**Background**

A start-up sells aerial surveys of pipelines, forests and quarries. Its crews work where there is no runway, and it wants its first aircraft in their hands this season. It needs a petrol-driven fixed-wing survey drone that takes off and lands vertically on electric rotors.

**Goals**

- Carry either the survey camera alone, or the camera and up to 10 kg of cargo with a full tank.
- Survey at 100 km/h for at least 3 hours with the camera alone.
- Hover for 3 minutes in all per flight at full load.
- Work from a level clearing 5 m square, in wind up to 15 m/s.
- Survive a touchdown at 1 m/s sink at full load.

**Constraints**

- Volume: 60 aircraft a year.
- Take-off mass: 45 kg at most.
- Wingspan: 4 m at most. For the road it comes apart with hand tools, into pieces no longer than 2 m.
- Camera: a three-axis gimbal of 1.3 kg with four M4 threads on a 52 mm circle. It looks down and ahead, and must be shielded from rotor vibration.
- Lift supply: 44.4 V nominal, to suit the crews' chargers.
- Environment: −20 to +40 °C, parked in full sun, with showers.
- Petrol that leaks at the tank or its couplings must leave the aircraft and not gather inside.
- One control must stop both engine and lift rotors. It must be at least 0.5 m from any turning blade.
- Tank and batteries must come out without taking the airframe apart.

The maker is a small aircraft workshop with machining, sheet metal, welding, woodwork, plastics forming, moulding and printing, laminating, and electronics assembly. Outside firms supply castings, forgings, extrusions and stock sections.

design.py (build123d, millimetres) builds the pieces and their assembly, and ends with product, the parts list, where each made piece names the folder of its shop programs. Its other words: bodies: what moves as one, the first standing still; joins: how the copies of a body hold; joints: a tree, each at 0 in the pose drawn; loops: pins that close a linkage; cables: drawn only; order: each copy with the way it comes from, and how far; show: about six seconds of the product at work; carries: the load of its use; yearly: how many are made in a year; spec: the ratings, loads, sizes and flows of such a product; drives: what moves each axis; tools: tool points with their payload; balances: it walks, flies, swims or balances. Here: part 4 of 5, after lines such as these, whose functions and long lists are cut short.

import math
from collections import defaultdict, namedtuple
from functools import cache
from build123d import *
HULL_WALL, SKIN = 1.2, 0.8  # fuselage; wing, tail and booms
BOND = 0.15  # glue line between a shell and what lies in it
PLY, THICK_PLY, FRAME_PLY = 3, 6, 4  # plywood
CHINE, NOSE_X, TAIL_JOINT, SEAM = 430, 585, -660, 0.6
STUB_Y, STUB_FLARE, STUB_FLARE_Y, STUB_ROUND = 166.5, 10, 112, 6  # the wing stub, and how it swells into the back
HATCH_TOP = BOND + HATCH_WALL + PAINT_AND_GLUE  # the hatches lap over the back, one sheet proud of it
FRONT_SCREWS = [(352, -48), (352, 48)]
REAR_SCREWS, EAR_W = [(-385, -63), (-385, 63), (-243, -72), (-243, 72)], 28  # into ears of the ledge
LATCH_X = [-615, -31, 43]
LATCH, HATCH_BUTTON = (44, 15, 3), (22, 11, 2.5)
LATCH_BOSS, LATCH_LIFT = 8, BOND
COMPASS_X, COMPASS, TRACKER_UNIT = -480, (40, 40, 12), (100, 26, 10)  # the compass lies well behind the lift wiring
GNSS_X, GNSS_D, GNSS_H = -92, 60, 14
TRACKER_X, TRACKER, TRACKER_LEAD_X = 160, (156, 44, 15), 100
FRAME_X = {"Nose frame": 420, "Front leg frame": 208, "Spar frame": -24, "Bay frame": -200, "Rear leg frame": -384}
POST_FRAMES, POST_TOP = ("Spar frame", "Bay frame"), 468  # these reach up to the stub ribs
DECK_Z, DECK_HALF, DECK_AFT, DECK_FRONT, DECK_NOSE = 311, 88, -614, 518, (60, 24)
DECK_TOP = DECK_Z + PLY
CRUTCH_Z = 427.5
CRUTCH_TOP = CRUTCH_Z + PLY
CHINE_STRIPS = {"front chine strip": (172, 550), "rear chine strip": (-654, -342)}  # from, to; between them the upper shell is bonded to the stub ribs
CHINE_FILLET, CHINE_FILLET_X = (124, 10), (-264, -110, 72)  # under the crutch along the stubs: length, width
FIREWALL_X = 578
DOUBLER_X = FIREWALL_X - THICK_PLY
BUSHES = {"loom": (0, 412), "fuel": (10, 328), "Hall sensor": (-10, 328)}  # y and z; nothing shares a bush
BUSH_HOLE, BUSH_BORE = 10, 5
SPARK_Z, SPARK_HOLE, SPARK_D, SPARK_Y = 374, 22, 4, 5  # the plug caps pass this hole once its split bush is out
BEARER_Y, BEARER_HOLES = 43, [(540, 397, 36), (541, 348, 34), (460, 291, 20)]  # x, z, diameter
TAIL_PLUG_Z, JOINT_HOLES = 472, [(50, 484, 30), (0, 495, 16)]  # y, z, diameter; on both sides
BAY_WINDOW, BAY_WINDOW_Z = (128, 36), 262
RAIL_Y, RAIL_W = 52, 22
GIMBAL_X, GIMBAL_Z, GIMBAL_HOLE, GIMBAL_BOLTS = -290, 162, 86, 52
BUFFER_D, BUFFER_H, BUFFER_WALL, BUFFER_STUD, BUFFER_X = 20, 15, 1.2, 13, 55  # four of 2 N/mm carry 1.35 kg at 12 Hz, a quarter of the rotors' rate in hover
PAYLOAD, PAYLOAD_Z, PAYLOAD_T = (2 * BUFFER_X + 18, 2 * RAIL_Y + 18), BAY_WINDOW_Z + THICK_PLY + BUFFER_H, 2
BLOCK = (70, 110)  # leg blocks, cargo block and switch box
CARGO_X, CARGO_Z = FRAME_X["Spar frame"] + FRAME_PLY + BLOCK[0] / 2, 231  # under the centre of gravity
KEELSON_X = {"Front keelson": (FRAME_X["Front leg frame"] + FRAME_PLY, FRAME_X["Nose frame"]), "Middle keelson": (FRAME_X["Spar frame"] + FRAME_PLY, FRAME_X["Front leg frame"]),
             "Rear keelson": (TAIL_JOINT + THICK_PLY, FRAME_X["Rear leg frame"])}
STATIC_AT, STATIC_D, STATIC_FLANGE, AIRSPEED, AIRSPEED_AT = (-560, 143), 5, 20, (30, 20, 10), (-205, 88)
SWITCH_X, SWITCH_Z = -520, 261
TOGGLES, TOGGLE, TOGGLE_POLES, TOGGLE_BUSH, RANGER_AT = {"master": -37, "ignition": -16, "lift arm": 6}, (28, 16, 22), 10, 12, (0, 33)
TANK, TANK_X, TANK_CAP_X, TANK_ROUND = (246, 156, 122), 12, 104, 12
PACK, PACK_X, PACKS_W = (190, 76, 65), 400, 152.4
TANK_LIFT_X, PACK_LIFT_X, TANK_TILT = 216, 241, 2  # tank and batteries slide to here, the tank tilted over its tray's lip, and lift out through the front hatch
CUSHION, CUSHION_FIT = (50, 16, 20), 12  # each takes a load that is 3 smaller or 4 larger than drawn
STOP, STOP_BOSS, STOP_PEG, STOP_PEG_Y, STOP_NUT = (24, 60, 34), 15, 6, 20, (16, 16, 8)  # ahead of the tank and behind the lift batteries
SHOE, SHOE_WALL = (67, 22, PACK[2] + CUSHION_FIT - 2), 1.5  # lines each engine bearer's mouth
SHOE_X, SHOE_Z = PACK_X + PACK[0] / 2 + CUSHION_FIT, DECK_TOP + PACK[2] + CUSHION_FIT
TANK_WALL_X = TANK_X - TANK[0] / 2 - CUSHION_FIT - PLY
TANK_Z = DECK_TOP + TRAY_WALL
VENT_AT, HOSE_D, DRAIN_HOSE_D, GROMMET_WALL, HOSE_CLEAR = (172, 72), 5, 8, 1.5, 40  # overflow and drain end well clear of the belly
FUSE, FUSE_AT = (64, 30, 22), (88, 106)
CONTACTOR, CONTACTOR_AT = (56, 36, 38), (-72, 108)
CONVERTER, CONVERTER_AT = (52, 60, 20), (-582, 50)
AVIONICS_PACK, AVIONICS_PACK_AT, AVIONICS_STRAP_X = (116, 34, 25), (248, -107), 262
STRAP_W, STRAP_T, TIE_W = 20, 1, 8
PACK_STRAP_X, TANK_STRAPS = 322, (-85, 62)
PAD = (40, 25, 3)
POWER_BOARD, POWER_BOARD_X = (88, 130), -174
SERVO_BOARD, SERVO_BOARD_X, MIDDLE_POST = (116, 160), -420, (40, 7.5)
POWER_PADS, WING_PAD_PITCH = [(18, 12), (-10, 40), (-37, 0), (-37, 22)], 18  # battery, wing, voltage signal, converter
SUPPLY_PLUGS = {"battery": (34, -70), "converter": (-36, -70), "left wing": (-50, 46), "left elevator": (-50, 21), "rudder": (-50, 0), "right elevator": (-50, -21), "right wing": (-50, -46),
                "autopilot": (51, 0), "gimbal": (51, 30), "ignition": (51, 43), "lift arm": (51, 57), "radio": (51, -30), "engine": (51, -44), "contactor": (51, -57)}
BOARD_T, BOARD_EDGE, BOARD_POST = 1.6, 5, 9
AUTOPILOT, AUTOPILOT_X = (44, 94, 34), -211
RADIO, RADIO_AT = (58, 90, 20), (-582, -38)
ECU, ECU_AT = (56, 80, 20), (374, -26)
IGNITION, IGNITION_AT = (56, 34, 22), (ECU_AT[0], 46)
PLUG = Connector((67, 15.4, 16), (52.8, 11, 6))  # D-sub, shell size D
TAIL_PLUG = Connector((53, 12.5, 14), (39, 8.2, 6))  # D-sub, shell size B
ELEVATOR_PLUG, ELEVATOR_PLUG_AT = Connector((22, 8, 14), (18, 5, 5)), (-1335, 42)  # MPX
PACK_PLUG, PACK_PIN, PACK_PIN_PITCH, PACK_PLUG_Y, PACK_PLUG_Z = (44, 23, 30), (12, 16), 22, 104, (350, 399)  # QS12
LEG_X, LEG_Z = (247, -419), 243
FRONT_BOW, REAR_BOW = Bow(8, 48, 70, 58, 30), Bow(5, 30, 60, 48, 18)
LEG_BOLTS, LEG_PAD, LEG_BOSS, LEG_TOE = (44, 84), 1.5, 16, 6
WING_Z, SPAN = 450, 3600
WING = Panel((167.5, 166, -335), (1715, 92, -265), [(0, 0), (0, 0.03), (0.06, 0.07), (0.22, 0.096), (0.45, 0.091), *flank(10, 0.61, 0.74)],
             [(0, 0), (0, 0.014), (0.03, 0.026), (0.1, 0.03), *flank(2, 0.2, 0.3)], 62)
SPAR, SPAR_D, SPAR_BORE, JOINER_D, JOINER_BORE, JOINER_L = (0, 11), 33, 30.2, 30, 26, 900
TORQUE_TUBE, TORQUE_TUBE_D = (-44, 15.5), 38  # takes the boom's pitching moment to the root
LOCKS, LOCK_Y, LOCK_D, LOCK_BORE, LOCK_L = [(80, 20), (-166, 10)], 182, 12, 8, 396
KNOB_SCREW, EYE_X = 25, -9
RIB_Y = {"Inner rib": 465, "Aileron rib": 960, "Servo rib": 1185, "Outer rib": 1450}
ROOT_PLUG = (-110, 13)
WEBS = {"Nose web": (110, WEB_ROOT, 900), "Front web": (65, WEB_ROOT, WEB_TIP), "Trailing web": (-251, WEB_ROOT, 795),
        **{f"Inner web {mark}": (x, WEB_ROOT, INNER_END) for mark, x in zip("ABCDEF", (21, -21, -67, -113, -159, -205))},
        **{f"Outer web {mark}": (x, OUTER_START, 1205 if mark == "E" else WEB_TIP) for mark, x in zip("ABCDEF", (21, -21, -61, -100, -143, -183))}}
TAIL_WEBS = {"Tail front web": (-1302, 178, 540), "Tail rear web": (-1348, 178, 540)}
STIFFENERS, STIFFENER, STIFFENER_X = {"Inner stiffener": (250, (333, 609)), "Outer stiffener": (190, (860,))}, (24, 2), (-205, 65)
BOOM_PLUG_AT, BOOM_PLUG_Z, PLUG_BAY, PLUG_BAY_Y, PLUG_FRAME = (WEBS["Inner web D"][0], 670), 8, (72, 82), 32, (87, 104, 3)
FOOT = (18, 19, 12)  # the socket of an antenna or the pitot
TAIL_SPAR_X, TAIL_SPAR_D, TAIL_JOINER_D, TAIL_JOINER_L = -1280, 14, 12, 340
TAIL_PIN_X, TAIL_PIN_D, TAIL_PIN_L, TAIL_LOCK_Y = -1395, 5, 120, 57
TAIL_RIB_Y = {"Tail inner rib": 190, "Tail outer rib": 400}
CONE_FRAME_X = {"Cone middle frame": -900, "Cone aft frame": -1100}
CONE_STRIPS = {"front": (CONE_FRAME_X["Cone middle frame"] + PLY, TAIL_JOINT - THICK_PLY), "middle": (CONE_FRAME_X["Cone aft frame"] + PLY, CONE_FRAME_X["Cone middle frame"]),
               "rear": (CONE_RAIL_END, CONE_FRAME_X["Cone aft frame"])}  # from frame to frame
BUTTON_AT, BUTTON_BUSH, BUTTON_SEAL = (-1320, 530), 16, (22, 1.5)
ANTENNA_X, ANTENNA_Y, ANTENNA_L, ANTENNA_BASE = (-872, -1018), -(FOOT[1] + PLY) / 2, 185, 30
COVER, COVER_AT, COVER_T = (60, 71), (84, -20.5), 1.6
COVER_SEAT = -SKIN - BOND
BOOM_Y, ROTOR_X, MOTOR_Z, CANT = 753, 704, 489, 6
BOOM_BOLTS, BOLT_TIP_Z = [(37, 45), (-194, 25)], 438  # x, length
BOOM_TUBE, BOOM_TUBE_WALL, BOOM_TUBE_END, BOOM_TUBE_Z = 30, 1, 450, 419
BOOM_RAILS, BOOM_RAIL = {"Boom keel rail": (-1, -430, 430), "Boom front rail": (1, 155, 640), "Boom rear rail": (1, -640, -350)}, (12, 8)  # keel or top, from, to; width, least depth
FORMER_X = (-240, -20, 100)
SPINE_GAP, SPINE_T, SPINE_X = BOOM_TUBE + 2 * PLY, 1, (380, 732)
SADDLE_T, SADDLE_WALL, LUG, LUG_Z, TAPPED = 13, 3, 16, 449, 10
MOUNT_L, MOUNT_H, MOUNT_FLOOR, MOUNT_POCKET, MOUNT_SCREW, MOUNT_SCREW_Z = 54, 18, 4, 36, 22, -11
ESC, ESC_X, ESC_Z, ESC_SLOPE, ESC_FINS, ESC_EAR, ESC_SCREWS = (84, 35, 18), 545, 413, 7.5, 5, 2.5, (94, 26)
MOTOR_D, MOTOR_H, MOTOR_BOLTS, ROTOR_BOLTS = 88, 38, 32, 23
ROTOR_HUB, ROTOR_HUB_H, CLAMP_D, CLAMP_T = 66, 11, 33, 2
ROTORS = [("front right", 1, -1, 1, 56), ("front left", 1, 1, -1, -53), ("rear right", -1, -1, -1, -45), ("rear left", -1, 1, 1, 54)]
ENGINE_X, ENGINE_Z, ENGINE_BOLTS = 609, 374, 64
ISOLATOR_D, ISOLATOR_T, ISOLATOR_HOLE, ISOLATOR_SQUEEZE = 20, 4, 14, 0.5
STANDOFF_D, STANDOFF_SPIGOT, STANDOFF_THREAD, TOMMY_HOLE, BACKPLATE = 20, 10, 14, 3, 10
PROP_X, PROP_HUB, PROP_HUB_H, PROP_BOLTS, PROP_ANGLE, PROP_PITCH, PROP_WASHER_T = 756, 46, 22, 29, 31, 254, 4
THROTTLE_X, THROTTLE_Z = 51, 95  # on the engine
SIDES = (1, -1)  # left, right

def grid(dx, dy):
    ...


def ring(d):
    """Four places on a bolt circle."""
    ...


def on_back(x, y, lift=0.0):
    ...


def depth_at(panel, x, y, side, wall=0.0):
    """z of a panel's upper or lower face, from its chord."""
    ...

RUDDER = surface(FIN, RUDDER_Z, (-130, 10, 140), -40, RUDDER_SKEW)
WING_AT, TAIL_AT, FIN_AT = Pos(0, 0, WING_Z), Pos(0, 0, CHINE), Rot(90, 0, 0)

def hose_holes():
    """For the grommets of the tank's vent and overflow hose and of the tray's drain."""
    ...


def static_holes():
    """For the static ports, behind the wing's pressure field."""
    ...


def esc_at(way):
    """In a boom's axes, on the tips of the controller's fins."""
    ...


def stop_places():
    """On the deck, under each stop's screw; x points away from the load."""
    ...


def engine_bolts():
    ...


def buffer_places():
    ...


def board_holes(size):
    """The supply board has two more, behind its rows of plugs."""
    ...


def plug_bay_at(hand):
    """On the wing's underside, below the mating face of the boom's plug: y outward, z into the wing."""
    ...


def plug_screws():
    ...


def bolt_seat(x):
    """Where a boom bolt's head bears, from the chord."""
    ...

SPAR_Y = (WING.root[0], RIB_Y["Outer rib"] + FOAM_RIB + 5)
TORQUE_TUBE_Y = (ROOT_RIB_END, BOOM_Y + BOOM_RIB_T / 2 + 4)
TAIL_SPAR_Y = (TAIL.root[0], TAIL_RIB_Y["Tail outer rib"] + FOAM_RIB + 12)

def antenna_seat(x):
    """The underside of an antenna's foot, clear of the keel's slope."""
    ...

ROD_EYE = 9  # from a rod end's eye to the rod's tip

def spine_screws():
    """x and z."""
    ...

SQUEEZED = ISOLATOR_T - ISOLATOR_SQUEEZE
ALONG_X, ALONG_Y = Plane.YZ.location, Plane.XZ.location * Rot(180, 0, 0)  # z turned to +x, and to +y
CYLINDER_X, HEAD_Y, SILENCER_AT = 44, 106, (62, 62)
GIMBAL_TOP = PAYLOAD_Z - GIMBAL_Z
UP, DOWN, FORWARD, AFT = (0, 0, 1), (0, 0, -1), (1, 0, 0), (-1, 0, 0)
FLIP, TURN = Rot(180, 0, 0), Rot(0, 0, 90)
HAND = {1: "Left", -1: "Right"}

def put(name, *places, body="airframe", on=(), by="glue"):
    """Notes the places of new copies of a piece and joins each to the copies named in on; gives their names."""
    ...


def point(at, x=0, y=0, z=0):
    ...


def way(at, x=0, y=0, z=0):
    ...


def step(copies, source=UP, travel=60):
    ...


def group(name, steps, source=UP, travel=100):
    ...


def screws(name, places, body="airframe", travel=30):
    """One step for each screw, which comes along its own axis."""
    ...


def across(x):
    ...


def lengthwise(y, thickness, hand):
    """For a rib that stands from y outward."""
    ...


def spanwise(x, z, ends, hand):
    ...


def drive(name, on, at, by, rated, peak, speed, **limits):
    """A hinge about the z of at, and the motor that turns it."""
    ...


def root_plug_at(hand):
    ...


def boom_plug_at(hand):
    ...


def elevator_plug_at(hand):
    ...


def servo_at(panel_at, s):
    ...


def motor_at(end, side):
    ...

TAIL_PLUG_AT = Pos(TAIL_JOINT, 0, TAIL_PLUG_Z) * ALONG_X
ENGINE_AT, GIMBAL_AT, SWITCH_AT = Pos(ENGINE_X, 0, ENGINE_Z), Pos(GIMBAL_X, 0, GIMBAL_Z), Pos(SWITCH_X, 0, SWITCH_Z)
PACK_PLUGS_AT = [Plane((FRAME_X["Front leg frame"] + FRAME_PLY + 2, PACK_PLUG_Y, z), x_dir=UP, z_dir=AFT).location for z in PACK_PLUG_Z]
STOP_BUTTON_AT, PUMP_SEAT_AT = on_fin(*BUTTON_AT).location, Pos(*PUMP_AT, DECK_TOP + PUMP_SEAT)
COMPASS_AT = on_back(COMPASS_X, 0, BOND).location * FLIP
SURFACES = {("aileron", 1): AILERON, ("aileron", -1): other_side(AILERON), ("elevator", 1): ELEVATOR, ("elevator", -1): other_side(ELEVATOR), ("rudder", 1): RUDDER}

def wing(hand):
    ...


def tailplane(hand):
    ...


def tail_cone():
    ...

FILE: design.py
def lift_boom(side):
    at, ends = Pos(0, side * BOOM_Y), {1: Pos(), -1: Rot(0, 0, 180)}
    tube = put("Boom tube", at * Pos(0, 0, BOOM_TUBE_Z))
    steps = [{"put": tube}] + [step(put("Saddle", at * Pos(0, 0, BOOM_TUBE_Z) * across(x - SADDLE_T / 2), on=tube), (math.copysign(1, x), 0, 0), BOOM_TUBE_END) for x, _ in BOOM_BOLTS]
    formers, plates = {}, {}
    for hand in SIDES:
        formers[hand] = put("Boom former", *[at * Pos(x, 0) * ends[hand] * across(-PLY / 2) for x in FORMER_X], on=tube)
        packers = put("Packer", *[at * ends[end] * lengthwise(BOOM_TUBE / 2, PLY, hand * end) for end in SIDES], on=tube)
        plates[hand] = [put("Spine plate", at * ends[end] * lengthwise(SPINE_GAP / 2, SPINE_T, hand * end), on=[packer])[0] for end, packer in zip(SIDES, packers)]
        steps += [step(formers[hand] + packers, (0, hand, 0), 20), step(plates[hand], (0, hand, 0), 20)]
    for name, end, hand, sense, angle in ROTORS:
        if hand == side:
            name, seat, cheeks = name + " rotor", motor_at(end, side), [plates[hand][end < 0] for hand in SIDES]
            motor = put("Motor stator", seat) + put("Motor bell", seat * Rot(0, 0, angle), body=name)
            unit = [{"put": put("Motor mount", at * Pos(end * ROTOR_X, 0, MOTOR_Z) * Rot(0, 0, 90 - 90 * side))}, step(motor, way(seat, z=1), 20),
                    *screws("Motor screw", [seat * Pos(x, y, -MOUNT_FLOOR) * FLIP for x, y in ring(MOTOR_BOLTS)])]
            steps += group(name + " motor", unit)
            steps += [step(put("Controller seat", *[at * esc_at(end) * Pos(k * ESC_SCREWS[0] / 2, 0, ESC_FINS + ESC_EAR) for k in SIDES], on=cheeks), DOWN, 40)]
            drive(name, "airframe", seat * (FLIP if sense < 0 else Pos()), motor, 4, 6.5, 24000)
    for hand in SIDES:
        steps += [step(put("Spine screw", *[at * Pos(end * x, hand * (SPINE_GAP / 2 + SPINE_T), z) * Rot(-hand * 90, 0, 0) for x, z in spine_screws() for end in SIDES]), (0, hand, 0), 15)]
    rails = [put(name, at * lengthwise(-BOOM_RAIL[0] / 2, BOOM_RAIL[0], 1), on=tube)[0] for name in BOOM_RAILS]
    steps += [step(rails[:1], DOWN, 20), step(rails[1:], UP, 40)]
    left = put("Left boom shell", at, on=plates[1] + formers[1] + rails)
    steps += [step(left, (0, 1, 0), 80), step(put("Right boom shell", at, on=plates[-1] + formers[-1] + rails + left), (0, -1, 0), 80)]
    for esc in (at * esc_at(end) for end in SIDES):
        steps += [step(put("Speed controller", esc), way(esc, z=-1), 40), *screws("Tapping screw", [esc * Pos(x, y, ESC_FINS) * FLIP for x, y in grid(*ESC_SCREWS)])]
    bolts = [screws(name, [at * WING_AT * Pos(x, 0, bolt_seat(x))], travel=80)[0] for name, (x, _) in zip(("Front boom bolt", "Rear boom bolt"), BOOM_BOLTS)]
    bay = plug_bay_at(side)
    plugged = [{"put": put("Plug", boom_plug_at(side)), "path": [way(bay, y=PLUG.nose[2] + 2), way(bay, z=-60)]}, step(put("Plug cover", bay), way(bay, z=-1), 30)]
    plugged += screws("Cover screw", [bay * Pos(x, y, -COVER_SEAT - COVER_T) * FLIP for x, y in plug_screws()])
    return group(f"{HAND[side].lower()} boom", steps, DOWN, 150) + bolts + plugged


def rotors():
    order = []
    for name, end, side, sense, angle in sorted(ROTORS, key=lambda rotor: -rotor[2]):
        name, hub = name + " rotor", motor_at(end, side) * Pos(0, 0, MOTOR_H) * Rot(0, 0, angle)
        order += screws("Anticlockwise rotor" if sense > 0 else "Clockwise rotor", [hub], name) + screws("Clamp plate", [hub * Pos(0, 0, ROTOR_HUB_H)], name)
        order += screws("Rotor screw", [hub * Pos(x, y, ROTOR_HUB_H + CLAMP_T) for x, y in ring(ROTOR_BOLTS)], name)
    return order


def engine():
    front, rear = ([Plane((x, y, z), z_dir=face).location for y, z in engine_bolts()] for x, face in ((FIREWALL_X + THICK_PLY, FORWARD), (DOUBLER_X, AFT)))
    order = [step(put("Isolator", *front), FORWARD, 20), step(put("Isolator", *rear), AFT, 20), step(put("Standoff", *[at * Pos(0, 0, SQUEEZED) for at in front]), FORWARD, 40)]
    order += [{"put": put(name, at * Pos(0, 0, SQUEEZED + lift)), "path": [[-40, 0, 0], [0, -round(at.position.Y), ENGINE_Z - round(at.position.Z)], [-260, 0, 0], [0, 0, 250]]} for at in rear for name, lift in (("Engine washer", 0), ("Engine bolt", 1.2))]
    order += [step(put("Cable bush", *[Pos(FIREWALL_X + THICK_PLY, y, z) * ALONG_X for y, z in BUSHES.values()], on=["Firewall-1"]), FORWARD, 20)]
    order += [step(put("Spark bush", Pos(FIREWALL_X + THICK_PLY, 0, SPARK_Z) * ALONG_X, on=["Firewall-1"], by="press"), FORWARD, 20)]
    turn, throttle_at = Rot(0, 0, PROP_ANGLE), ENGINE_AT * Pos(THROTTLE_X, 0, THROTTLE_Z)
    crank = put("Crankcase", ENGINE_AT) + put("Crankshaft", ENGINE_AT * ALONG_X * turn, body="propeller")
    intake = put("Throttle body", throttle_at) + put("Throttle", throttle_at, body="throttle")
    rest = put("Air filter", throttle_at * Pos(0, 0, 31)) + put("Silencer", *[ENGINE_AT * Pos(0, side * SILENCER_AT[0], SILENCER_AT[1]) for side in SIDES])
    rest += put("Plug cap", *[ENGINE_AT * Pos(CYLINDER_X, side * HEAD_Y, 4) * Rot(-side * 90, 0, 0) for side in SIDES])
    order += [step(crank + intake + rest, FORWARD)]
    order += screws("Mount screw", [Pos(ENGINE_X + BACKPLATE, y, z) * ALONG_X for y, z in engine_bolts()], travel=110)
    drive("propeller", "airframe", ENGINE_AT * ALONG_X, crank, 4, 5.5, 46800)
    drive("throttle", "airframe", throttle_at * ALONG_Y, intake, 0.1, 0.2, 400, range=[0, 80])
    return order


def propeller():
    hub = Pos(PROP_X, 0, ENGINE_Z) * ALONG_X * Rot(0, 0, PROP_ANGLE)
    order = screws("Propeller", [hub], "propeller", 50) + screws("Propeller washer", [hub * Pos(0, 0, PROP_HUB_H)], "propeller")
    return order + screws("Propeller bolt", [hub * Pos(x, y, PROP_HUB_H + PROP_WASHER_T) for x, y in ring(PROP_BOLTS)], "propeller", 45)


def strap(name, at, load):
    return {"put": put(name, at, on=load, by="tie"), "in_place": "tied"}


def padded(name, at, base, pads=(Pos(),)):
    """A box on foam pads, which are glued on both faces."""
    foam = put("Foam pad", *[at * pad for pad in pads], on=base)
    return [step(foam, way(at, z=1), 20), step(put(name, at * Pos(0, 0, PAD[2]), on=foam), way(at, z=1), 50)]


def cushion_at(seat, along, toward):
    """Its back lies on the seat."""
    return Plane(seat, x_dir=along, z_dir=Vector(along).cross(Vector(toward))).location * Pos(0, 0, -CUSHION[2] / 2)


def fuselage():
    deck = put("Deck", Pos(0, 0, DECK_Z))
    frames = {name: put(name, across(x), on=deck) for name, x in FRAME_X.items()}
    ribs = [copy for copies in frames.values() for copy in copies]
    rails = put("Payload rail", *[Pos(GIMBAL_X, side * RAIL_Y, BAY_WINDOW_Z) for side in SIDES], on=frames["Bay frame"] + frames["Rear leg frame"])
    seats = [Pos(x, y, BAY_WINDOW_Z) for x, y in buffer_places()]
    steps = [{"put": deck}, step(ribs, DOWN, 200), step(rails, AFT, 190), step([put("Buffer nut", at, on=[rails[at.position.Y < 0]], by="press")[0] for at in seats], DOWN, 20)]
    steps += [step(put("Payload buffer", *[at * Pos(0, 0, THICK_PLY) for at in seats])), step(put("Payload plate", Pos(GIMBAL_X, 0, PAYLOAD_Z)))]
    steps += screws("Buffer screw", [Pos(x, y, PAYLOAD_Z + PAYLOAD_T) for x, y in buffer_places()], travel=60)
    for at in stop_places():
        nut = put("Stop nut", at * Pos(0, 0, -PLY), on=deck)
        steps += [step(nut, DOWN, 20), step(put("Stop insert", at * Pos(0, 0, -PLY), on=nut, by="press"), DOWN, 20)]
    keelsons = []
    for name, piece, x, z, ends in (("Front keelson", "Leg block", LEG_X[0], LEG_Z, ("Front leg frame", "Nose frame")), ("Middle keelson", "Cargo block", CARGO_X, CARGO_Z, ("Spar frame", "Front leg frame")),
                                    ("Rear keelson", "Leg block", LEG_X[1], LEG_Z, ("Rear leg frame",))):
        box = put(piece, Pos(x, 0, z), on=deck + frames[ends[0]])
        keelsons += put(name, *[lengthwise(BLOCK[1] / 2, PLY, hand) for hand in SIDES], on=deck + box + [frames[end][0] for end in ends])
        steps += [step(box, DOWN), step(put("Leg insert", *[Pos(x + u, v, z) * FLIP for u, v in grid(*LEG_BOLTS)], on=box, by="press"), DOWN, 20)] if x != LEG_X[0] else [step(box, DOWN)]
    bearers = put("Engine bearer", *[lengthwise(BEARER_Y, PLY, hand) for hand in SIDES], on=deck + frames["Nose frame"])
    wall, tray = put("Tank wall", Pos(0, 0, DECK_TOP) * across(TANK_WALL_X), on=deck), put("Drip tray", Pos(0, 0, DECK_TOP), on=deck)
    steps += [step(keelsons, DOWN), step(bearers, FORWARD, 100), step(wall), step(tray)]
    steps += [step(put("Cushion", cushion_at((TANK_WALL_X + PLY, 0, TANK_Z + TANK[2] / 3), (0, 1, 0), FORWARD), on=wall), FORWARD, 20)]
    for hand, bearer in zip(SIDES, bearers):
        y, long = hand * (BEARER_Y + PLY / 2), CUSHION[0]
        shoe = put("Pack shoe", Pos(SHOE_X, y, SHOE_Z), on=[bearer])
        roof, end = cushion_at((SHOE_X - SHOE[0] + 2 + long / 2, y, SHOE_Z), FORWARD, DOWN), cushion_at((SHOE_X, y, DECK_TOP + PACK[2] / 2), UP, AFT)
        steps += [step(shoe, AFT, 90), step(put("Cushion", end, on=shoe), AFT, 20), step(put("Cushion", roof, on=shoe), DOWN, 20)]
    steps += [step(put("Battery socket", *PACK_PLUGS_AT, on=frames["Front leg frame"]), AFT, 20)]
    box, toggles = put("Switch box", SWITCH_AT, on=deck + keelsons[-2:]), [SWITCH_AT * Pos(0, y) * FLIP for y in TOGGLES.values()]
    switches = [put(name, at)[0] for name, at in zip(("Master switch", "Toggle switch", "Arm switch"), toggles)]
    panel = [{"put": box}, step(switches, UP, 100), step(put("Switch nut", *toggles), DOWN, 30), step(put("Rangefinder", SWITCH_AT * Pos(*RANGER_AT, 3), on=box), UP, 100)]
    steps += group("switch panel", panel, DOWN)
    for name, size, x in (("Power board", POWER_BOARD, POWER_BOARD_X), ("Supply board", SERVO_BOARD, SERVO_BOARD_X)):
        posts = [Pos(x + u, v, DECK_TOP) for u, v in board_holes(size)]
        steps += [step(put("Board post", *posts, on=deck)), step(put(name, Pos(x, 0, DECK_TOP + BOARD_POST))), *screws("Tapping screw", [at * Pos(0, 0, BOARD_POST + BOARD_T) for at in posts])]
    pair, pump = [Pos(0, side * PAD[1]) for side in SIDES], put("Fuel pump", PUMP_SEAT_AT)
    steps += padded("Radio", Pos(*RADIO_AT, DECK_TOP), deck, pair) + padded("Converter", Pos(*CONVERTER_AT, DECK_TOP), deck, [TURN]) + padded("Lift fuse", Pos(*FUSE_AT, DECK_TOP), deck)
    steps += padded("Contactor", Pos(*CONTACTOR_AT, DECK_TOP), deck) + [step(pump), strap("Brick strap", PUMP_SEAT_AT, pump + tray)]
    crutch = put("Crutch", Pos(0, 0, CRUTCH_Z), on=ribs + bearers)
    strips = {hand: [put(f"{HAND[hand]} {name}", Pos(), on=crutch)[0] for name in CHINE_STRIPS] for hand in SIDES}
    fillets = put("Chine fillet", *[Pos(x, 0) * Rot(0, 0, 90 - 90 * hand) for hand in SIDES for x in CHINE_FILLET_X], on=crutch)
    doubler = put("Firewall doubler", across(DOUBLER_X), on=crutch + bearers)
    walls = put("Firewall", across(FIREWALL_X), on=doubler) + put("Rear frame", across(TAIL_JOINT), on=crutch + keelsons[-2:])
    stubs = put("Stub rib", *[WING_AT * lengthwise(STUB_Y - THICK_PLY, THICK_PLY, hand) for hand in SIDES], on=crutch + [frames[name][0] for name in POST_FRAMES])
    sleeve = put("Spar sleeve", WING_AT * spanwise(*SPAR, (0, 0), 1), on=stubs)
    bars = put("Lock bar", *[WING_AT * spanwise(x, z, (0, 0), 1) for x, z in LOCKS], on=stubs)
    steps += [step(crutch), step(doubler, FORWARD), step(walls[:1], FORWARD), step(walls[1:], AFT), step(stubs), step(sleeve + bars, (0, 1, 0), 400)]
    steps += [step(strips[hand], (0, hand, 0), 20) for hand in SIDES] + [step(fillets, DOWN, 20)]
    steps += [step(put("Wing joiner", WING_AT * spanwise(*SPAR, (0, 0), 1), on=sleeve), (0, 1, 0), 650), step(put("Tail socket", TAIL_PLUG_AT, on=walls[1:]), AFT, 20)]
    steps += [step(put("Socket", root_plug_at(hand), on=[stub]), (0, hand, 0), 20) for hand, stub in zip(SIDES, stubs)]
    steps += padded("Autopilot", Pos(AUTOPILOT_X, 0, CRUTCH_TOP), crutch, pair) + padded("Airspeed sensor", Pos(*AIRSPEED_AT, CRUTCH_TOP), crutch)
    steps += [step(put("Foam pad", *[Pos(*ECU_AT, CRUTCH_TOP) * pad for pad in pair], Pos(*IGNITION_AT, CRUTCH_TOP), on=crutch))]
    lower = put("Lower shell", Pos(), on=ribs + crutch + doubler + walls + keelsons + bearers + strips[1] + strips[-1] + fillets)
    steps += [step(lower, DOWN, 300)] + [screws(name, [plane.location], travel=10)[0] for name, (plane, _) in zip(("Grommet", "Drain grommet"), hose_holes())]
    steps += [step(put("Static port", plane.location, on=lower), way(plane.location, z=1), 15) for plane, _ in static_holes()] + engine()
    upper = put("Upper shell", Pos(), on=walls + stubs + strips[1] + strips[-1] + lower)
    bosses = [on_back(x, 0, -HULL_WALL - BOND).location for x in LATCH_X] + [on_back(x, y, -HULL_WALL - BOND).location * TURN for x, y in FRONT_SCREWS + REAR_SCREWS]
    lid = [{"put": upper}]
    for at in bosses:
        boss = put("Latch block", at, on=upper)
        lid += [step(boss, way(at, z=-1), 15), step(put("Latch insert", at * Pos(0, 0, HULL_WALL + BOND + LATCH_LIFT), on=boss, by="press"), way(at, z=1), 10)]
    steps += group("upper shell", lid, UP, 150)
    for name, bow, x, turn, screw in zip(("Leg bow", "Rear leg bow"), (FRONT_BOW, REAR_BOW), LEG_X, (0, 180), ("Leg bolt", "Leg screw")):
        steps += [step(put(name, Pos(x, 0, LEG_Z - bow.thick) * Rot(0, 0, turn)), DOWN), *screws(screw, [Pos(x + u, v, LEG_Z - bow.thick) * FLIP for u, v in grid(*LEG_BOLTS)], travel=40)]
    seats = [Pos(LEG_X[0] + u, v, LEG_Z + LEG_BOSS) for u, v in grid(*LEG_BOLTS)]
    return steps + [step(put("Leg washer", *seats), UP, 300), *screws("Leg nut", [at * Pos(0, 0, 1) for at in seats], travel=300)]


def gimbal():
    parts = put("Gimbal base", GIMBAL_AT) + put("Gimbal arm", GIMBAL_AT, body="camera pan") + put("Gimbal yoke", GIMBAL_AT, body="camera roll") + put("Gimbal camera", GIMBAL_AT, body="camera tilt")
    drive("camera pan", "airframe", GIMBAL_AT, parts[:2], 0.2, 0.3, 120)
    drive("camera roll", "camera pan", GIMBAL_AT * ALONG_X, parts[1:3], 0.2, 0.3, 120, range=[-40, 40])
    drive("camera tilt", "camera roll", GIMBAL_AT * ALONG_Y, parts[2:], 0.2, 0.3, 120, range=[-25, 110])
    return [step(parts, DOWN), *screws("Gimbal screw", [Pos(GIMBAL_X + x, y, PAYLOAD_Z + PAYLOAD_T) for x, y in ring(GIMBAL_BOLTS)], travel=15)]


def loaded(copies, slide):
    return {"put": copies, "path": [[slide, 0, 0], [0, 0, 250]]}


def strapped_on_crutch(name, at, toward, strap_name, strap_at):
    """It lies under the front hatch, and is drawn toward the opening once its strap is undone."""
    load = put(name, at)
    return [{"put": load, "path": [[0, 0, 2], [*toward, 0], [0, 0, 150]]}, strap(strap_name, strap_at, load + ["Crutch-1"])]


def engine_boxes():
    boxes = (("Engine controller", ECU_AT, "Controller strap"), ("Ignition box", IGNITION_AT, "Box strap"))
    return [move for name, (x, y), band in boxes for move in strapped_on_crutch(name, Pos(x, y, CRUTCH_TOP + PAD[2]), (PACK_LIFT_X - x, 0), band, Pos(x, y, CRUTCH_TOP))]


def tank_and_batteries():
    tank, slide = put("Fuel tank", Pos(TANK_X, 0, TANK_Z)), TANK_LIFT_X - TANK_X
    packs = put("Lift battery", *[Pos(PACK_X, side * (PACKS_W - PACK[1]) / 2, DECK_TOP) for side in SIDES])
    order = [{"put": tank, "turn": {"at": [TANK_X - TANK[0] / 2 + TANK_ROUND, 0, TANK_Z + TANK_ROUND], "axis": [0, -1, 0], "angle": TANK_TILT},
              "path": [[slide, 0, round(slide * math.tan(math.radians(TANK_TILT)), 1)], [0, 0, 250]]}]
    order += [strap("Tank strap", Pos(x, 0, DECK_TOP), tank + ["Deck-1"]) for x in TANK_STRAPS]
    order += [*[loaded([pack], PACK_LIFT_X - PACK_X) for pack in packs], strap("Battery strap", Pos(PACK_STRAP_X, 0, DECK_TOP), packs + ["Deck-1"])]
    stops, face = put("Load stop", *stop_places()), stop_places()[0] * Pos(-STOP[0] / 2, 0, STOP[2] - CUSHION[2] / 2)
    order += [{"group": "tank stop", "steps": [{"put": stops[:1]}, step(put("Cushion", cushion_at(face.position, (0, 1, 0), AFT), on=stops[:1]), AFT, 20)]},
              {"put": ["@tank stop"], "path": [[0, 0, PLY + 2], [CUSHION[1], 0, 0], [0, 0, 250]]}, step(stops[1:], UP, 250)]
    order += screws("Stop screw", [at * Pos(0, 0, STOP_BOSS) for at in stop_places()], travel=250)
    x, y = AVIONICS_PACK_AT
    order += strapped_on_crutch("Avionics battery", Pos(x, y, CRUTCH_TOP), (0, -y), "Box strap", Pos(AVIONICS_STRAP_X, y, CRUTCH_TOP))
    for k, at in enumerate(PACK_PLUGS_AT):
        socket = [f"Battery socket-{k + 1}"]
        plug = put("Battery plug", at, on=socket, by="press")
        order += [{"put": plug, "path": [[24, 0, 0], [0, -PACK_PLUG_Y, 0], [0, 0, 250]]}, strap("Plug tie", at, plug + socket)]
    return order


def hatches():
    front, rear, roof = put("Front hatch", Pos()), put("Rear hatch", Pos()), on_back(TRACKER_X, 0, HATCH_TOP).location
    steps = [{"put": front}, step(put("Tracker", roof, on=front)), step(put("Tracker housing", roof, on=front))]
    order = group("front hatch", steps)
    steps = [{"put": rear}, *padded("Compass", COMPASS_AT, rear), step(put("Satellite antenna", on_back(GNSS_X, 0, HATCH_TOP - BOND).location, on=rear))]
    order += group("rear hatch", steps) + screws("Latch screw", [on_back(x, y, HATCH_TOP).location for x, y in FRONT_SCREWS])
    for name, size, places in (("Hatch button", HATCH_BUTTON, REAR_SCREWS), ("Latch", LATCH, [(x, 0) for x in LATCH_X])):
        seats = [on_back(x, y, HATCH_TOP).location for x, y in places]
        order += screws(name, seats) + screws("Latch screw", [at * Pos(0, 0, size[2]) for at in seats])
    return order


def build():
    order = fuselage() + tail_cone() + tailplane(1) + tailplane(-1) + wing(1) + wing(-1) + lift_boom(1) + lift_boom(-1)
    return order + gimbal() + engine_boxes() + tank_and_batteries() + hatches() + rotors() + propeller()


ORDER = build()


# ================================================================ the list of pieces
SCREWS = {"Tapping screw": ("tapping", 2.9, 9.5), "Cover screw": ("tapping", 2.2, 6.5), "Latch screw": ("button", 3, 8), "Spine screw": ("button", 3, 8),
          "Link pin": ("button", 3, 14), "Leg screw": ("button", 5, 14), "Leg bolt": ("button", 5, 35), "Buffer screw": ("cap", 4, 6), "Gimbal screw": ("cap", 4, 10), "Motor screw": ("cap", 4, 12),
          "Rotor screw": ("cap", 4, 20), "Tail bolt": ("cap", 5, 16), "Propeller bolt": ("cap", 5, 35), "Engine bolt": ("cap", 5, 12), "Mount screw": ("cap", 5, 20),
          "Front boom bolt": ("cap", 6, BOOM_BOLTS[0][1]), "Rear boom bolt": ("cap", 6, BOOM_BOLTS[1][1])}
PITCH = {3: 0.5, 4: 0.7, 5: 0.8, 6: 1}
WHITE, BLACK, ALLOY = "#dfe6ea paint", "black plastic", "aluminium"


def length(ends):
    return ends[1] - ends[0]


def both(*names):
    return [f"{hand} {name}" for name in names for hand in HAND.values()]


def made(material, finish, *names):
    return {name: {"folder": name.lower().replace(" ", "_"), "material": material, "finish": finish} for name in names}


def thread(d, at, depth, male=False):
    """From at, along its -z."""
    return {"male": male, "d": d, "pitch": PITCH[d], "from": point(at), "to": point(at, z=-depth)}


def fine_thread(d, pitch, z, depth, male=False):
    return {"male": male, "d": d, "pitch": pitch, "from": [0, 0, z], "to": [0, 0, z - depth]}


def bought(name, material, finish, grams, threads=()):
    return {"bought": name, "material": material, "finish": finish, "grams": grams, **({"threads": list(threads)} if threads else {})}


def carbon_tube(d, bore, long, kind=""):
    return bought(f"carbon fibre tube {d} x {bore:g}, {long:g} long{kind}", "carbon fibre", BLACK, round(math.pi / 4 * (d * d - bore * bore) * long * 1.55e-3))


MOTOR = "brushless outrunner motor 88 x 38, 110 rpm/V, 12S, 50 A, 80 A for 30 s, 3.4 kW"
ENGINE = "flat twin two-stroke petrol engine 60 cc, 4.4 kW, with injection, throttle servo, air filter and silencers"
SERVO = "digital servo 40 x 20, steel gears, 7.4 V, 2 N m, with 24 mm aluminium arm"
GIMBAL = "camera gimbal with three servo motors, 40x zoom, full HD, slip ring in the pan axis, 12 V 12 W"
CONNECTOR = "combination D-sub 24W7 with potted back shell: seven size 8 contacts (six of 55 A, one for air) and 17 of 5 A"
TAIL_CONNECTOR = "combination D-sub 17W2 with potted back shell: two coaxial contacts and 15 of 5 A"
THUMB_SCREW = bought(f"knurled thumb screw M4 x {KNOB_SCREW}, with collar and nylon patch, head 16 x 9.5", "steel", "blackened steel", 9, [thread(4, Pos(), KNOB_SCREW, True)])
PIECES = {
    **made("ABS", WHITE, "Upper shell", "Lower shell", "Front hatch", "Rear hatch", "Aileron facing", "Aileron horn facing", "Elevator facing", "Rudder facing", "Rudder horn facing",
           *both("upper wing skin", "lower wing skin", "upper tail skin", "lower tail skin", "cone half", "boom shell", "elevator horn facing")),
    **made("plywood", "plywood", *FRAME_X, *CONE_FRAME_X, *KEELSON_X, "Fin frame", "Tank wall", "Rear frame", "Deck", "Crutch", "Firewall doubler", "Engine bearer",
           "Packer", "Boom former", "Payload rail", "Stub rib", "Root rib", "Cone front frame", "Cone back rail", "Cone keel rail"),
    **made("plywood", WHITE, "Firewall"),
    **made("foam", "white plastic", "Aileron core", "Elevator core", "Rudder core", "Wing nose strip", "Tail nose strip", "Chine fillet", *WEBS, *TAIL_WEBS, *RIB_Y, *TAIL_RIB_Y, *STIFFENERS,
           *BOOM_RAILS),  # rigid closed-cell PVC, sawn or routed
    **made("foam", "white plastic", "Aileron spar", "Rudder spar", *both("elevator spar"), "Aileron post", "Elevator post", "Fin post"),  # the same, in a hard grade
    **made("foam", BLACK, "Foam pad", "Cushion"),  # soft closed-cell polyethylene
    **made("PA12", WHITE, *both("wing tip", "tail root"), "Tail tip", "Fin cap", "Latch", "Hatch button", "Servo cover", "Plug cover", "Drip tray"),
    **made("PA12", "#ece5d0 paint", "Tracker housing"),
    **made("PA12", "white plastic", *both("root block"), "Rear socket", "Leg block", "Cargo block", "Switch box", "Load stop", "Stop nut", "Controller seat",
           "Latch block", "Board post", "Tail block", "Mast foot", "Horn", "Servo frame", "Plug frame", "Pack shoe", *both(*CHINE_STRIPS),
           *[f"{name.capitalize()} {seam} strip" for name in CONE_STRIPS for seam in ("ridge", "keel")]),
    **made("aluminium 7075-T6", ALLOY, "Lock bar", "Tail joiner", "Spine plate"),
    **made("aluminium 7075-T6", "black paint", "Leg bow", "Rear leg bow"),
    **made("aluminium 6061-T6", ALLOY, "Boom rib", "Saddle", "Standoff", "Payload plate", "Propeller washer"),
    **made("aluminium 6061-T6", "black anodised aluminium", "Motor mount", "Clamp plate"),
    **made("stainless steel 304", "stainless steel", "Pushrod"),
    **made("FR4", "green plastic", "Power board", "Supply board"),
    "Spar sleeve": carbon_tube(SPAR_D, SPAR_BORE, 2 * STUB_Y),
    "Wing spar": carbon_tube(SPAR_D, SPAR_BORE, length(SPAR_Y)),
    "Wing joiner": carbon_tube(JOINER_D, JOINER_BORE, JOINER_L, ", ground, with chamfered ends"),
    "Torque tube": carbon_tube(TORQUE_TUBE_D, TORQUE_TUBE_D - 2, length(TORQUE_TUBE_Y), ", wound at 45 degrees"),
    "Boom tube": bought(f"roll-wrapped carbon fibre square tube {BOOM_TUBE} x {BOOM_TUBE} x {BOOM_TUBE_WALL}, {2 * BOOM_TUBE_END} long", "carbon fibre", BLACK, 158),
    "Tail spar": carbon_tube(TAIL_SPAR_D, TAIL_JOINER_D + 0.2, length(TAIL_SPAR_Y)),
    "Tail pin": bought(f"carbon fibre rod {TAIL_PIN_D} x {TAIL_PIN_L}", "carbon fibre", BLACK, 4),
    "Anticlockwise rotor": bought("carbon propeller 32 x 11, anticlockwise", "carbon fibre", "#4a5058 plastic", 110),
    "Clockwise rotor": bought("carbon propeller 32 x 11, clockwise", "carbon fibre", "#4a5058 plastic", 110),
    "Propeller": bought("carbon propeller 24 x 10 for petrol engines", "carbon fibre", "#2c3036 plastic", 130),
    "Motor stator": bought(MOTOR, ALLOY, "black paint", 305, [thread(4, Pos(x, y) * FLIP, 9) for x, y in ring(MOTOR_BOLTS)]),
    "Motor bell": bought(MOTOR, ALLOY, "black paint", 215, [thread(4, Pos(x, y, MOTOR_H), 9) for x, y in ring(ROTOR_BOLTS)]),
    "Speed controller": bought("brushless speed controller 12S 80 A, potted to IP67, with heat sink, opto-isolated input and bullet plugs", ALLOY, "black paint", 110),
    "Crankcase": bought(ENGINE, ALLOY, ALLOY, 1150),
    "Crankshaft": bought(ENGINE, "steel", ALLOY, 300, [thread(5, Pos(x, y, PROP_X - ENGINE_X), 14) for x, y in ring(PROP_BOLTS)]),
    "Silencer": bought(ENGINE, ALLOY, "#8d8b84 paint", 110),
    "Plug cap": bought(ENGINE, "steel", "stainless steel", 15),
    "Throttle body": bought(ENGINE, ALLOY, ALLOY, 140),
    "Throttle": bought(ENGINE, "brass", "brass", 10),
    "Air filter": bought(ENGINE, ALLOY, "#c9ccc8 paint", 50),
    "Isolator": bought(f"flanged rubber isolator bush {STANDOFF_SPIGOT} x {ISOLATOR_HOLE} x {ISOLATOR_D}, 60 Shore A", "rubber NBR", "black rubber", 2),
    "Cable bush": bought(f"flanged rubber cable bush {BUSH_BORE} x {BUSH_HOLE} x {2 * THICK_PLY}", "rubber NBR", "black rubber", 1),
    "Spark bush": bought(f"split rubber cable bush {SPARK_HOLE} x {2 * THICK_PLY}, for two leads of {SPARK_D}", "rubber NBR", "black rubber", 6),
    **{name: bought(f"rubber grommet {d} x {d + 2 * GROMMET_WALL:g}, groove 1.5", "rubber NBR", "black rubber", 0.4) for name, d in (("Grommet", HOSE_D), ("Drain grommet", DRAIN_HOSE_D))},
    "Fuel tank": bought("petrol tank 4.4 l, blow-moulded, with dry-break filler and couplings, vent, felt pick-up and level sensor", "HDPE", "white plastic", 300),
    "Fuel pump": bought("fuel pump 12 V 6 W, with filter and 3 bar regulator", ALLOY, "black paint", 180),
    "Engine controller": bought("injection controller 12 V 4 W", ALLOY, "black paint", 110),
    "Ignition box": bought("twin capacitor ignition 12 V 6 W", ALLOY, ALLOY, 160),
    "Lift battery": bought("lithium polymer battery 6S 22.2 V 16 Ah 30C, with protection and thermistor", "lithium polymer", "blue plastic", 1950),
    "Avionics battery": bought("lithium polymer battery 3S 11.1 V 3 Ah 20C, with protection and thermistor", "lithium polymer", "blue plastic", 215),
    "Lift fuse": bought("terminal fuse 58 V 250 A in its covered holder", "PA6", BLACK, 55),
    "Contactor": bought("sealed latching contactor 60 V 200 A, 400 A for 30 s, with precharge and self-interrupting 12 V set and trip coils", "PA6", BLACK, 150),
    "Converter": bought("step-down converter 18 to 60 V in, 12 V 20 A out, current-limited", ALLOY, ALLOY, 95),
    "Autopilot": bought("autopilot 5 V 3 W, with three inertial units and two barometers", ALLOY, "orange paint", 90),
    "Radio": bought("data and video radio 1100 to 1400 MHz, 12 V 8 W", ALLOY, ALLOY, 110),
    "Compass": bought("compass module 5 V 0.1 W", "ABS", BLACK, 15),
    "Tracker": bought("satellite tracker 5 V 1 W", "ABS", BLACK, 40),
    "Satellite antenna": bought("satellite receiver with antenna 60 x 14, 5 V 0.5 W", "ABS", BLACK, 45),
    "Radio antenna": bought("rod antenna 1100 to 1400 MHz with knuckle", "ABS", BLACK, 18),
    "Video antenna": bought("rod antenna 1100 to 1400 MHz with knuckle, folded", "ABS", BLACK, 18),
    "Pitot": bought("pitot tube 6 mm with mast", ALLOY, ALLOY, 8),
    "Static port": bought(f"static port, flange {STATIC_FLANGE}, for 3 mm hose", ALLOY, WHITE, 0.6),
    "Airspeed sensor": bought("differential pressure sensor 5 V 0.1 W", "ABS", BLACK, 6),
    "Rangefinder": bought("laser rangefinder 5 V 0.6 W", "ABS", BLACK, 11),
    "Plug": bought(CONNECTOR + ", plug", "PA6", "zinc steel", 30),
    "Socket": bought(CONNECTOR + ", socket", "PA6", "zinc steel", 30),
    "Tail plug": bought(TAIL_CONNECTOR + ", plug", "PA6", "zinc steel", 15),
    "Tail socket": bought(TAIL_CONNECTOR + ", socket", "PA6", "zinc steel", 15),
    "Elevator plug": bought("MPX plug, six contacts of 10 A", "PA6", "green plastic", 2),
    "Elevator socket": bought("MPX socket, six contacts of 10 A", "PA6", "green plastic", 2),
    "Battery plug": bought("anti-spark plug QS12, two contacts of 12 mm, 250 A", "PA6", BLACK, 40),
    "Battery socket": bought("anti-spark socket QS12, two contacts of 12 mm, 250 A", "PA6", BLACK, 40),
    **{name: bought(f"sealed locking toggle switch 28 V 20 A, {kind}, bush M12 x 0.75", "steel", "zinc steel", grams, [fine_thread(TOGGLE_BUSH, 0.75, 8, 11, True)])
       for name, kind, grams in (("Master switch", "two changeover poles", 30), ("Toggle switch", "on and off", 24), ("Arm switch", "momentary to both sides", 24))},
    "Switch nut": bought("panel nut M12 x 0.75, 14 across flats", "brass", "zinc steel", 1.2, [fine_thread(TOGGLE_BUSH, 0.75, 2.4, 2.4)]),
    "Stop button": bought("sealed latching mushroom stop button 24 V 3 A, two pairs of closing contacts, bush M16 x 1", "PA6", "#c0281e plastic", 12, [fine_thread(BUTTON_BUSH, 1, 0, 10, True)]),
    "Button nut": bought("panel nut M16 x 1, 19 across flats", "PA6", BLACK, 0.5, [fine_thread(BUTTON_BUSH, 1, 3, 3)]),
    "Button seal": bought(f"rubber sealing washer {BUTTON_BUSH} x {BUTTON_SEAL[0]} x {BUTTON_SEAL[1]}", "rubber NBR", "black rubber", 0.3),
    "Servo case": bought(SERVO, "PA6", BLACK, 55),
    "Servo arm": bought(SERVO, ALLOY, ALLOY, 5),
    "Link end": bought("ball link M3", "PA6", BLACK, 1, [thread(3, Pos(ROD_EYE + 10, 0) * ALONG_X, 11)]),
    "Link bush": bought("ball link M3", "brass", "brass", 0.7),
    "Hinge fork": bought("pinned hinge point 4 mm", "PA6", "white plastic", 0.3),
    "Hinge tongue": bought("pinned hinge point 4 mm", "PA6", "white plastic", 0.2),
    "Gimbal base": bought(GIMBAL, ALLOY, "black paint", 270, [thread(4, Pos(x, y, GIMBAL_TOP), 9) for x, y in ring(GIMBAL_BOLTS)]),
    "Gimbal arm": bought(GIMBAL, ALLOY, "black paint", 230),
    "Gimbal yoke": bought(GIMBAL, ALLOY, "black paint", 200),
    "Gimbal camera": bought(GIMBAL, ALLOY, "black paint", 600),
    "Payload buffer": bought(f"hollow silicone vibration damper {BUFFER_D} x {BUFFER_H}, 2 N/mm, with M4 stud {BUFFER_STUD} mm and tapped hole", "zinc steel", "black rubber", 6,
                             [thread(4, Pos(), BUFFER_STUD, True), thread(4, Pos(0, 0, BUFFER_H), 5)]),
    **{name: {**bought(f"hook-and-loop strap {STRAP_W} x {long}", "fabric", BLACK, long // 70), "flexible": True}
       for name, long in (("Tank strap", 700), ("Battery strap", 560), ("Controller strap", 280), ("Brick strap", 210), ("Box strap", 210))},
    "Plug tie": {**bought(f"hook-and-loop tie {TIE_W} x 200", "fabric", BLACK, 1), "flexible": True},
    "Wing lock screw": THUMB_SCREW,
    "Stop screw": THUMB_SCREW,
    "Tail lock screw": bought(f"wing screw M4 x {KNOB_SCREW}, with nylon patch, zinc steel", "steel", "zinc steel", 6, [thread(4, Pos(), KNOB_SCREW, True)]),
    "Lifting eye": bought("eye screw M4 x 8, stainless", "stainless steel 304", "stainless steel", 8, [thread(4, Pos(), 8, True)]),
    "Tee nut": bought("tee nut M5 x 5.5, four prongs, steel", "steel", "zinc steel", 2.5, [thread(5, Pos(0, 0, THICK_PLY - 0.5), THICK_PLY + 0.7)]),
    "Buffer nut": bought("tee nut M4 x 5.5, four prongs, steel", "steel", "zinc steel", 1.8, [thread(4, Pos(0, 0, THICK_PLY - 0.5), THICK_PLY + 0.7)]),
    "Tail washer": bought("large or penny washer ISO7093 M5, 15 x 1, zinc steel", "steel", "zinc steel", 1.2),
    "Engine washer": bought("large or penny washer M5, 20 x 1.2, zinc steel", "steel", "zinc steel", 2.7),

    **{name: {"bought": size} for name, size in (("Leg insert", "INSERT M5x9"), ("Eye insert", "INSERT M4x8"), ("Stop insert", "INSERT M4x8"), ("Latch insert", "INSERT M3x4"), ("Rod nut", "ISO4032 M3"), ("Pin nut", "ISO10511 M3"),
                                                 ("Leg washer", "ISO7089 M5"), ("Leg nut", "ISO7040 M5"))},
    **{name: {"bought": {"cap": "ISO4762 M", "button": "ISO7380 M", "tapping": "TAPPING "}[kind] + f"{d}x{long}"} for name, (kind, d, long) in SCREWS.items()},
}


# ================================================================ cables and hoses
AWG = {4: 10, 6: 8.5, 8: 6, 10: 5, 12: 4.4}  # across the silicone
BEND = 3.2  # in diameters
BOARD_TOP = DECK_TOP + BOARD_POST + BOARD_T
PLUG_TOP = BOARD_TOP + 6
ROOT_PLUG_Z, STUB_SOCKET_Y, WING_PLUG_Y = WING_Z + ROOT_PLUG[1], root_plug_at(1).position.Y - PLUG.body[2], root_plug_at(1).position.Y + PLUG.body[2]


def cable(d, colour, *corners):
    """Straight from corner to corner, and round each of them."""
    corners = [Vector(at) for at in corners]
    legs = [b - a for a, b in zip(corners, corners[1:])]
    wanted = [0] + [BEND * d * math.tan(math.radians(a.get_angle(b)) / 2) for a, b in zip(legs, legs[1:])] + [0]
    shares = [1] + [min(leg.length / (a + b + 0.2), 1) for leg, a, b in zip(legs, wanted, wanted[1:])] + [1]
    cuts = [cut * min(a, b) for cut, a, b in zip(wanted, shares, shares[1:])]
    through = []
    for k, leg in enumerate(legs):
        ahead = leg.normalized()
        ends = [corners[k] + ahead * cuts[k], corners[k + 1] - ahead * cuts[k + 1]]
        if (ends[1] - ends[0]).length < 1:
            ends = ends[:1] if k == 0 else ends[1:]
        through += [["airframe", [round(v, 1) for v in at], [round(v, 3) for v in ahead]] for at in ends]
    return {"d": d, "finish": colour + " rubber", "through": through}


def to_servo(panel_at, s, hand):
    """A lead's last stretch, into the face of the servo that looks toward the fuselage."""
    return [point(servo_at(panel_at, s), -22, 0, z) for z in ((22, 10) if hand > 0 else (-39, -26.7))]


def from_plug(name, z, aside=0):
    """Up from one of the supply board's plugs."""
    x, y = SUPPLY_PLUGS[name]
    return [(SERVO_BOARD_X + x, y + aside, level) for level in (PLUG_TOP, z)]


def from_pad(x, y, z, foot=BOARD_TOP):
    """Up from the power board."""
    return [(POWER_BOARD_X + x, y, level) for level in (foot, z)]


def into_switch(name, x, z, pole=0):
    return [(SWITCH_X + x, TOGGLES[name] + pole * TOGGLE_POLES / 2, level) for level in (z, SWITCH_Z + TOGGLE[2] + 11)]


def through_bush(name, *places):
    return [(x, *BUSHES[name]) for x in places]


def in_wing(x, y, hand, up=0):
    """From midway between the skins."""
    return x, hand * y, WING_Z + sum(depth_at(WING, x, y, side) for side in SIDES) / 2 + up


def lift_cables():
    """From the batteries to the power board, on the left of the tank."""
    plug, socket = (point(PACK_PLUGS_AT[0], z=way * PACK_PLUG[2])[0] for way in (-1, 1))
    poles = [z + way * PACK_PIN_PITCH / 2 for z in PACK_PLUG_Z for way in (-1, 1)]  # plus, minus, plus, minus
    y, pack, (pad_x, pad_y) = PACK_PLUG_Y, PACK_X - PACK[0] / 2, POWER_PADS[0]
    fuse = [(FUSE_AT[0] + way * FUSE[0] / 2, FUSE_AT[1], DECK_TOP + 15) for way in SIDES]
    contactor = [(CONTACTOR_AT[0] + way * CONTACTOR[0] / 2, FUSE_AT[1], DECK_TOP + 31) for way in SIDES]
    cables = [cable(AWG[6], colour, (plug, y, z), (275, y, z), (275, 42, z), (pack, 42, z)) for colour, z in zip(("red", "black"), poles)]
    cables += [cable(AWG[6], colour, (plug, y, z), (273, y, z), (273, 44, z), (275, -44, z - 38), (pack, -44, z - 38)) for colour, z in zip(("red", "black"), poles[2:])]
    return cables + [
        cable(3, "blue", *[(x, y, z) for x, z in ((socket, poles[1]), (socket - 14, poles[1]), (socket - 14, poles[2]), (socket, poles[2]))]),  # flat copper braid, 25 mm2
        cable(AWG[4], "red", (socket, y, poles[0]), (166, y, poles[0]), (138, *fuse[0][1:]), fuse[0]),
        cable(AWG[4], "red", fuse[1], (36, *fuse[1][1:]), (-6, *contactor[0][1:]), contactor[0]),
        cable(AWG[4], "red", contactor[1], (POWER_BOARD_X + pad_x, *contactor[1][1:]), *from_pad(pad_x, pad_y, 360)[::-1]),
        cable(AWG[4], "black", (socket, y, poles[3]), (160, y, poles[3]), (124, y, 346), (44, y, 346), (-20, y, 362), (POWER_BOARD_X + pad_x, y, 362), *from_pad(pad_x, -pad_y, 375)[::-1]),
        cable(4, "grey", *from_plug("contactor", 376), (-250, 116, 376), (-130, 120, 344), (contactor[1][0], 120, 334))]


def boom_cables(end, h):
    """Straight out of the plug's back, down beside the tube, then on top of it to a speed controller, and from there to its motor."""
    esc, motor, inboard, cables = Pos(0, h * BOOM_Y) * esc_at(end), motor_at(end, h), lambda y: h * (BOOM_Y - y), []
    for k, (d, colour, rest, entry) in enumerate(((AWG[10], "red", (9, 437), (-1, 11)), (AWG[10], "black", (14.5, 437), (5, 11)), (3, "grey", (12, 442), (2, 15)))):
        aside, z = end * (22 - 8 * k), 418 - 5.3 * k
        x, lead = BOOM_PLUG_AT[0] + aside, [point(boom_plug_at(h), h * aside, 0, -u) for u in (PLUG.body[2], BOOM_Y - BOOM_PLUG_AT[1] - 19)]
        run = [*lead, (x, inboard(19), z), (x + end * 40, inboard(22), z)]
        climb = [(end * (270 + 20 * k), inboard(22), z), (end * (300 + 24 * k), inboard(21), rest[1] + 1), (end * (330 + 20 * k), inboard(rest[0]), rest[1])]
        cables += [cable(d, colour, *run, *climb, (end * 454, inboard(rest[0]), rest[1]), *[point(esc, -end * u, -h * entry[0], entry[1]) for u in (60, ESC[0] / 2)])]
    return cables + [cable(AWG[12], "black", point(esc, end * ESC[0] / 2, y, 12), point(esc, end * 62, y, 12), (end * 668, h * BOOM_Y + y, 462), point(motor, -end * 33, y, 3.5)) for y in (-5, 0, 5)]


def side_cables(h):
    side, (pad_x, pad_y) = HAND[h].lower(), POWER_PADS[1]
    into_socket = lambda x: [point(boom_plug_at(h), h * (x - BOOM_PLUG_AT[0]), 0, u) for u in (60, PLUG.body[2])]
    into_stub = lambda x, z: [(x, h * 116, z), (x, h * 116, ROOT_PLUG_Z), (x, h * STUB_SOCKET_Y, ROOT_PLUG_Z)]
    from_root = lambda x: [(x, h * y, ROOT_PLUG_Z) for y in (WING_PLUG_Y, 220)]
    cables = []
    for colour, way, x, z in (("red", -1, -95, 394), ("black", 1, -88, 390)):
        cables += [cable(AWG[8], colour, *from_pad(pad_x + way * WING_PAD_PITCH / 2, h * pad_y, z), *into_stub(x, z)),
                   cable(AWG[8], colour, *from_root(x), in_wing(x, RIB_Y["Inner rib"], h), *into_socket(x))]
    return cables + boom_cables(1, h) + boom_cables(-1, h) + [
        cable(5, "grey", *from_plug(f"{side} wing", 406), (-400, h * 116, 406), *into_stub(-136, 406)),
        cable(4, "grey", *from_root(-138), in_wing(-138, RIB_Y["Inner rib"], h), *into_socket(-138)),
        cable(4, "grey", *from_root(-132), in_wing(-132, RIB_Y["Inner rib"], h), (-121, h * 630, 470), (-121, h * 770, 470), *[in_wing(-121, RIB_Y[rib], h) for rib in ("Aileron rib", "Servo rib")],
              *to_servo(WING_AT, SURFACES["aileron", h], h)),
        cable(3.5, "grey", *from_plug(f"{side} elevator", 420), (-624, h * 7, TAIL_PLUG_Z), (TAIL_JOINT + TAIL_PLUG.body[2], h * 7, TAIL_PLUG_Z)),
        cable(3.5, "grey", (TAIL_JOINT - TAIL_PLUG.body[2], h * 7, TAIL_PLUG_Z), (-700, h * 7, TAIL_PLUG_Z), (-900, h * 16, 434), (-1100, h * 10, 428), (-1250, h * 6, 444), (-1305, h * 6, 444), (ELEVATOR_PLUG_AT[0], h * 6, CHINE),
              point(elevator_plug_at(h), z=ELEVATOR_PLUG.body[2])),
        cable(3.5, "grey", point(elevator_plug_at(h), z=-ELEVATOR_PLUG.body[2]), (ELEVATOR_PLUG_AT[0], h * 70, CHINE), *to_servo(TAIL_AT, SURFACES["elevator", h], h)),
        cable(SPARK_D, "black", (IGNITION_AT[0] + IGNITION[0] / 2, IGNITION_AT[1] + h * SPARK_Y, 446), (440, IGNITION_AT[1] + h * SPARK_Y, 446), (516, 14 + h * SPARK_Y, 446), *[(x, h * SPARK_Y, SPARK_Z) for x in (520, 600)],
              (600, h * (HEAD_Y + 11), ENGINE_Z + 4), (ENGINE_X + CYLINDER_X - 34, h * (HEAD_Y + 11), ENGINE_Z + 4))]


def avionics_cables():
    aft, fore = AUTOPILOT_X - AUTOPILOT[0] / 2, AUTOPILOT_X + AUTOPILOT[0] / 2
    to_autopilot = lambda y, z=448: [(-270, y, z), (aft, y, z)]
    on_top = lambda at, x, y, z: [(at[0] + x, at[1] + y, level) for level in (z, DECK_TOP + PAD[2] + RADIO[2])]
    from_gimbal = lambda y, z: [(GIMBAL_X, y, level) for level in (PAYLOAD_Z, z)]
    front, rear = (TAIL_JOINT + way * TAIL_PLUG.body[2] for way in SIDES)
    cables = [
        cable(6, "red", *[(AVIONICS_PACK_AT[0] - u, AVIONICS_PACK_AT[1], 443) for u in (AVIONICS_PACK[0] / 2, 84)], (140, -112, 418), (100, -106, 418), (-300, -106, 418), (-470, -92, 390), *into_switch("master", 0, 390, -1)),
        cable(6, "red", *from_plug("battery", 354), (-480, -58, 354), *into_switch("master", 8, 354, -1)),
        cable(3, "red", *into_switch("master", -8, 322, -1)[::-1], (SWITCH_X - 20, TOGGLES["ignition"], 322), *into_switch("lift arm", -8, 322)),
        cable(3, "grey", *from_plug("ignition", 352), *into_switch("ignition", 0, 352)),
        cable(3, "grey", *from_plug("lift arm", 356), (-476, 33, 356), *into_switch("lift arm", 0, 356)),
        cable(5, "red", *from_pad(*POWER_PADS[3], 366, PLUG_TOP), (-340, 72, 366), *on_top(CONVERTER_AT, -10, 22, 366)),
        cable(6, "red", *on_top(CONVERTER_AT, 14, -10, 374)[::-1], *into_switch("master", 0, 374, 1)),
        cable(6, "red", *from_plug("converter", 372), *into_switch("master", 8, 372, 1)),
        cable(5, "grey", *from_plug("autopilot", 400), *to_autopilot(12)),
        cable(3, "grey", *from_pad(*POWER_PADS[2], 370, PLUG_TOP), (-270, -30, 400), *to_autopilot(-30)),
        cable(3, "grey", *[(SWITCH_X, RANGER_AT[1], z) for z in (SWITCH_Z + 13, 386)], (-400, 34, 386), *to_autopilot(34)),
        cable(4, "grey", *from_plug("radio", 364), (-470, -60, 364), *on_top(RADIO_AT, 20, -28, 364)),
        cable(3, "grey", *on_top(RADIO_AT, 20, 26, 390)[::-1], (-400, -12, 390), *to_autopilot(-16)),  # commands and telemetry
        cable(4, "grey", *from_plug("gimbal", 352), *from_gimbal(6, 352)[::-1]),
        cable(3, "grey", *from_gimbal(0, 424), *to_autopilot(0)),  # pointing
        cable(4, "blue", *from_gimbal(-6, 382), (-440, -32, 382), *on_top(RADIO_AT, 20, 6, 382)),  # video
        cable(3, "grey", (aft, 0, 462), (-262, 0, 462), (-300, 0, 518), (-430, 0, 518), point(COMPASS_AT, COMPASS[0] / 2, 0, PAD[2] + COMPASS[2] / 2)),
        cable(3, "black", (fore, 0, 462), (-178, 0, 462), (-176, 0, 496), (GNSS_X, 0, 510), point(on_back(GNSS_X, 0, HATCH_TOP).location)),
        cable(3, "grey", (fore, 20, 462), (-178, 20, 462), (-176, 20, 494), (TRACKER_LEAD_X - 3, 0, 504), (TRACKER_LEAD_X + 1, 0, 541), point(on_back(TRACKER_X, 0, HATCH_TOP).location, -TRACKER_UNIT[0] / 2, 0, 8)),
        cable(3, "grey", (fore, -20, 462), (-178, -20, 462), (-176, -20, 490), (TANK_CAP_X, -8, 490), (TANK_CAP_X, -8, TANK_Z + TANK[2] + 14)),
        cable(3, "grey", (AIRSPEED_AT[0], AIRSPEED_AT[1] - AIRSPEED[1] / 2, 440), (AIRSPEED_AT[0], AUTOPILOT[1] / 2, 440)),
        cable(3.5, "grey", *from_plug("rudder", 420), (-624, 0, TAIL_PLUG_Z), (front, 0, TAIL_PLUG_Z)),
        cable(3.5, "grey", (rear, 0, TAIL_PLUG_Z), (-700, 0, TAIL_PLUG_Z), (-900, 0, 440), (-1100, 0, 436), (-1240, 0, 452), (-1390, 0, 476), (-1425, 0, 480), *to_servo(FIN_AT, RUDDER, 1)),
        cable(3, "red", (rear, 14, TAIL_PLUG_Z), (-700, 14, TAIL_PLUG_Z), (-900, 8, 444), (-1100, 5, 440), (-1240, -6, 460), *[point(STOP_BUTTON_AT, z=z) for z in (-33, -22.8)]),
        cable(3, "grey", (rear, 20, TAIL_PLUG_Z), (-700, 20, TAIL_PLUG_Z), (-900, 14, 450), (-1100, 11, 446), (-1240, 2, 466),
              *[(x + 3, y, z + 3) for x, y, z in (point(STOP_BUTTON_AT, z=depth) for depth in (-33, -22.8))]),  # the stop button's second contacts
        cable(3, "grey", (front, 20, TAIL_PLUG_Z), (-600, 20, TAIL_PLUG_Z), *to_autopilot(22, 460))]
    for k, x in enumerate(ANTENNA_X):
        y = -14 - 6 * k
        cables += [cable(3, "black", *on_top(RADIO_AT, -18, y - RADIO_AT[1], TAIL_PLUG_Z)[::-1], (front, y, TAIL_PLUG_Z)),
                   cable(3, "black", (rear, y, TAIL_PLUG_Z), (-700, y, TAIL_PLUG_Z), (x + 60 + 80 * k, y, 400), (x, ANTENNA_Y, 380), tuple(antenna_seat(x) + (0, 0, FOOT[2])))]
    return cables
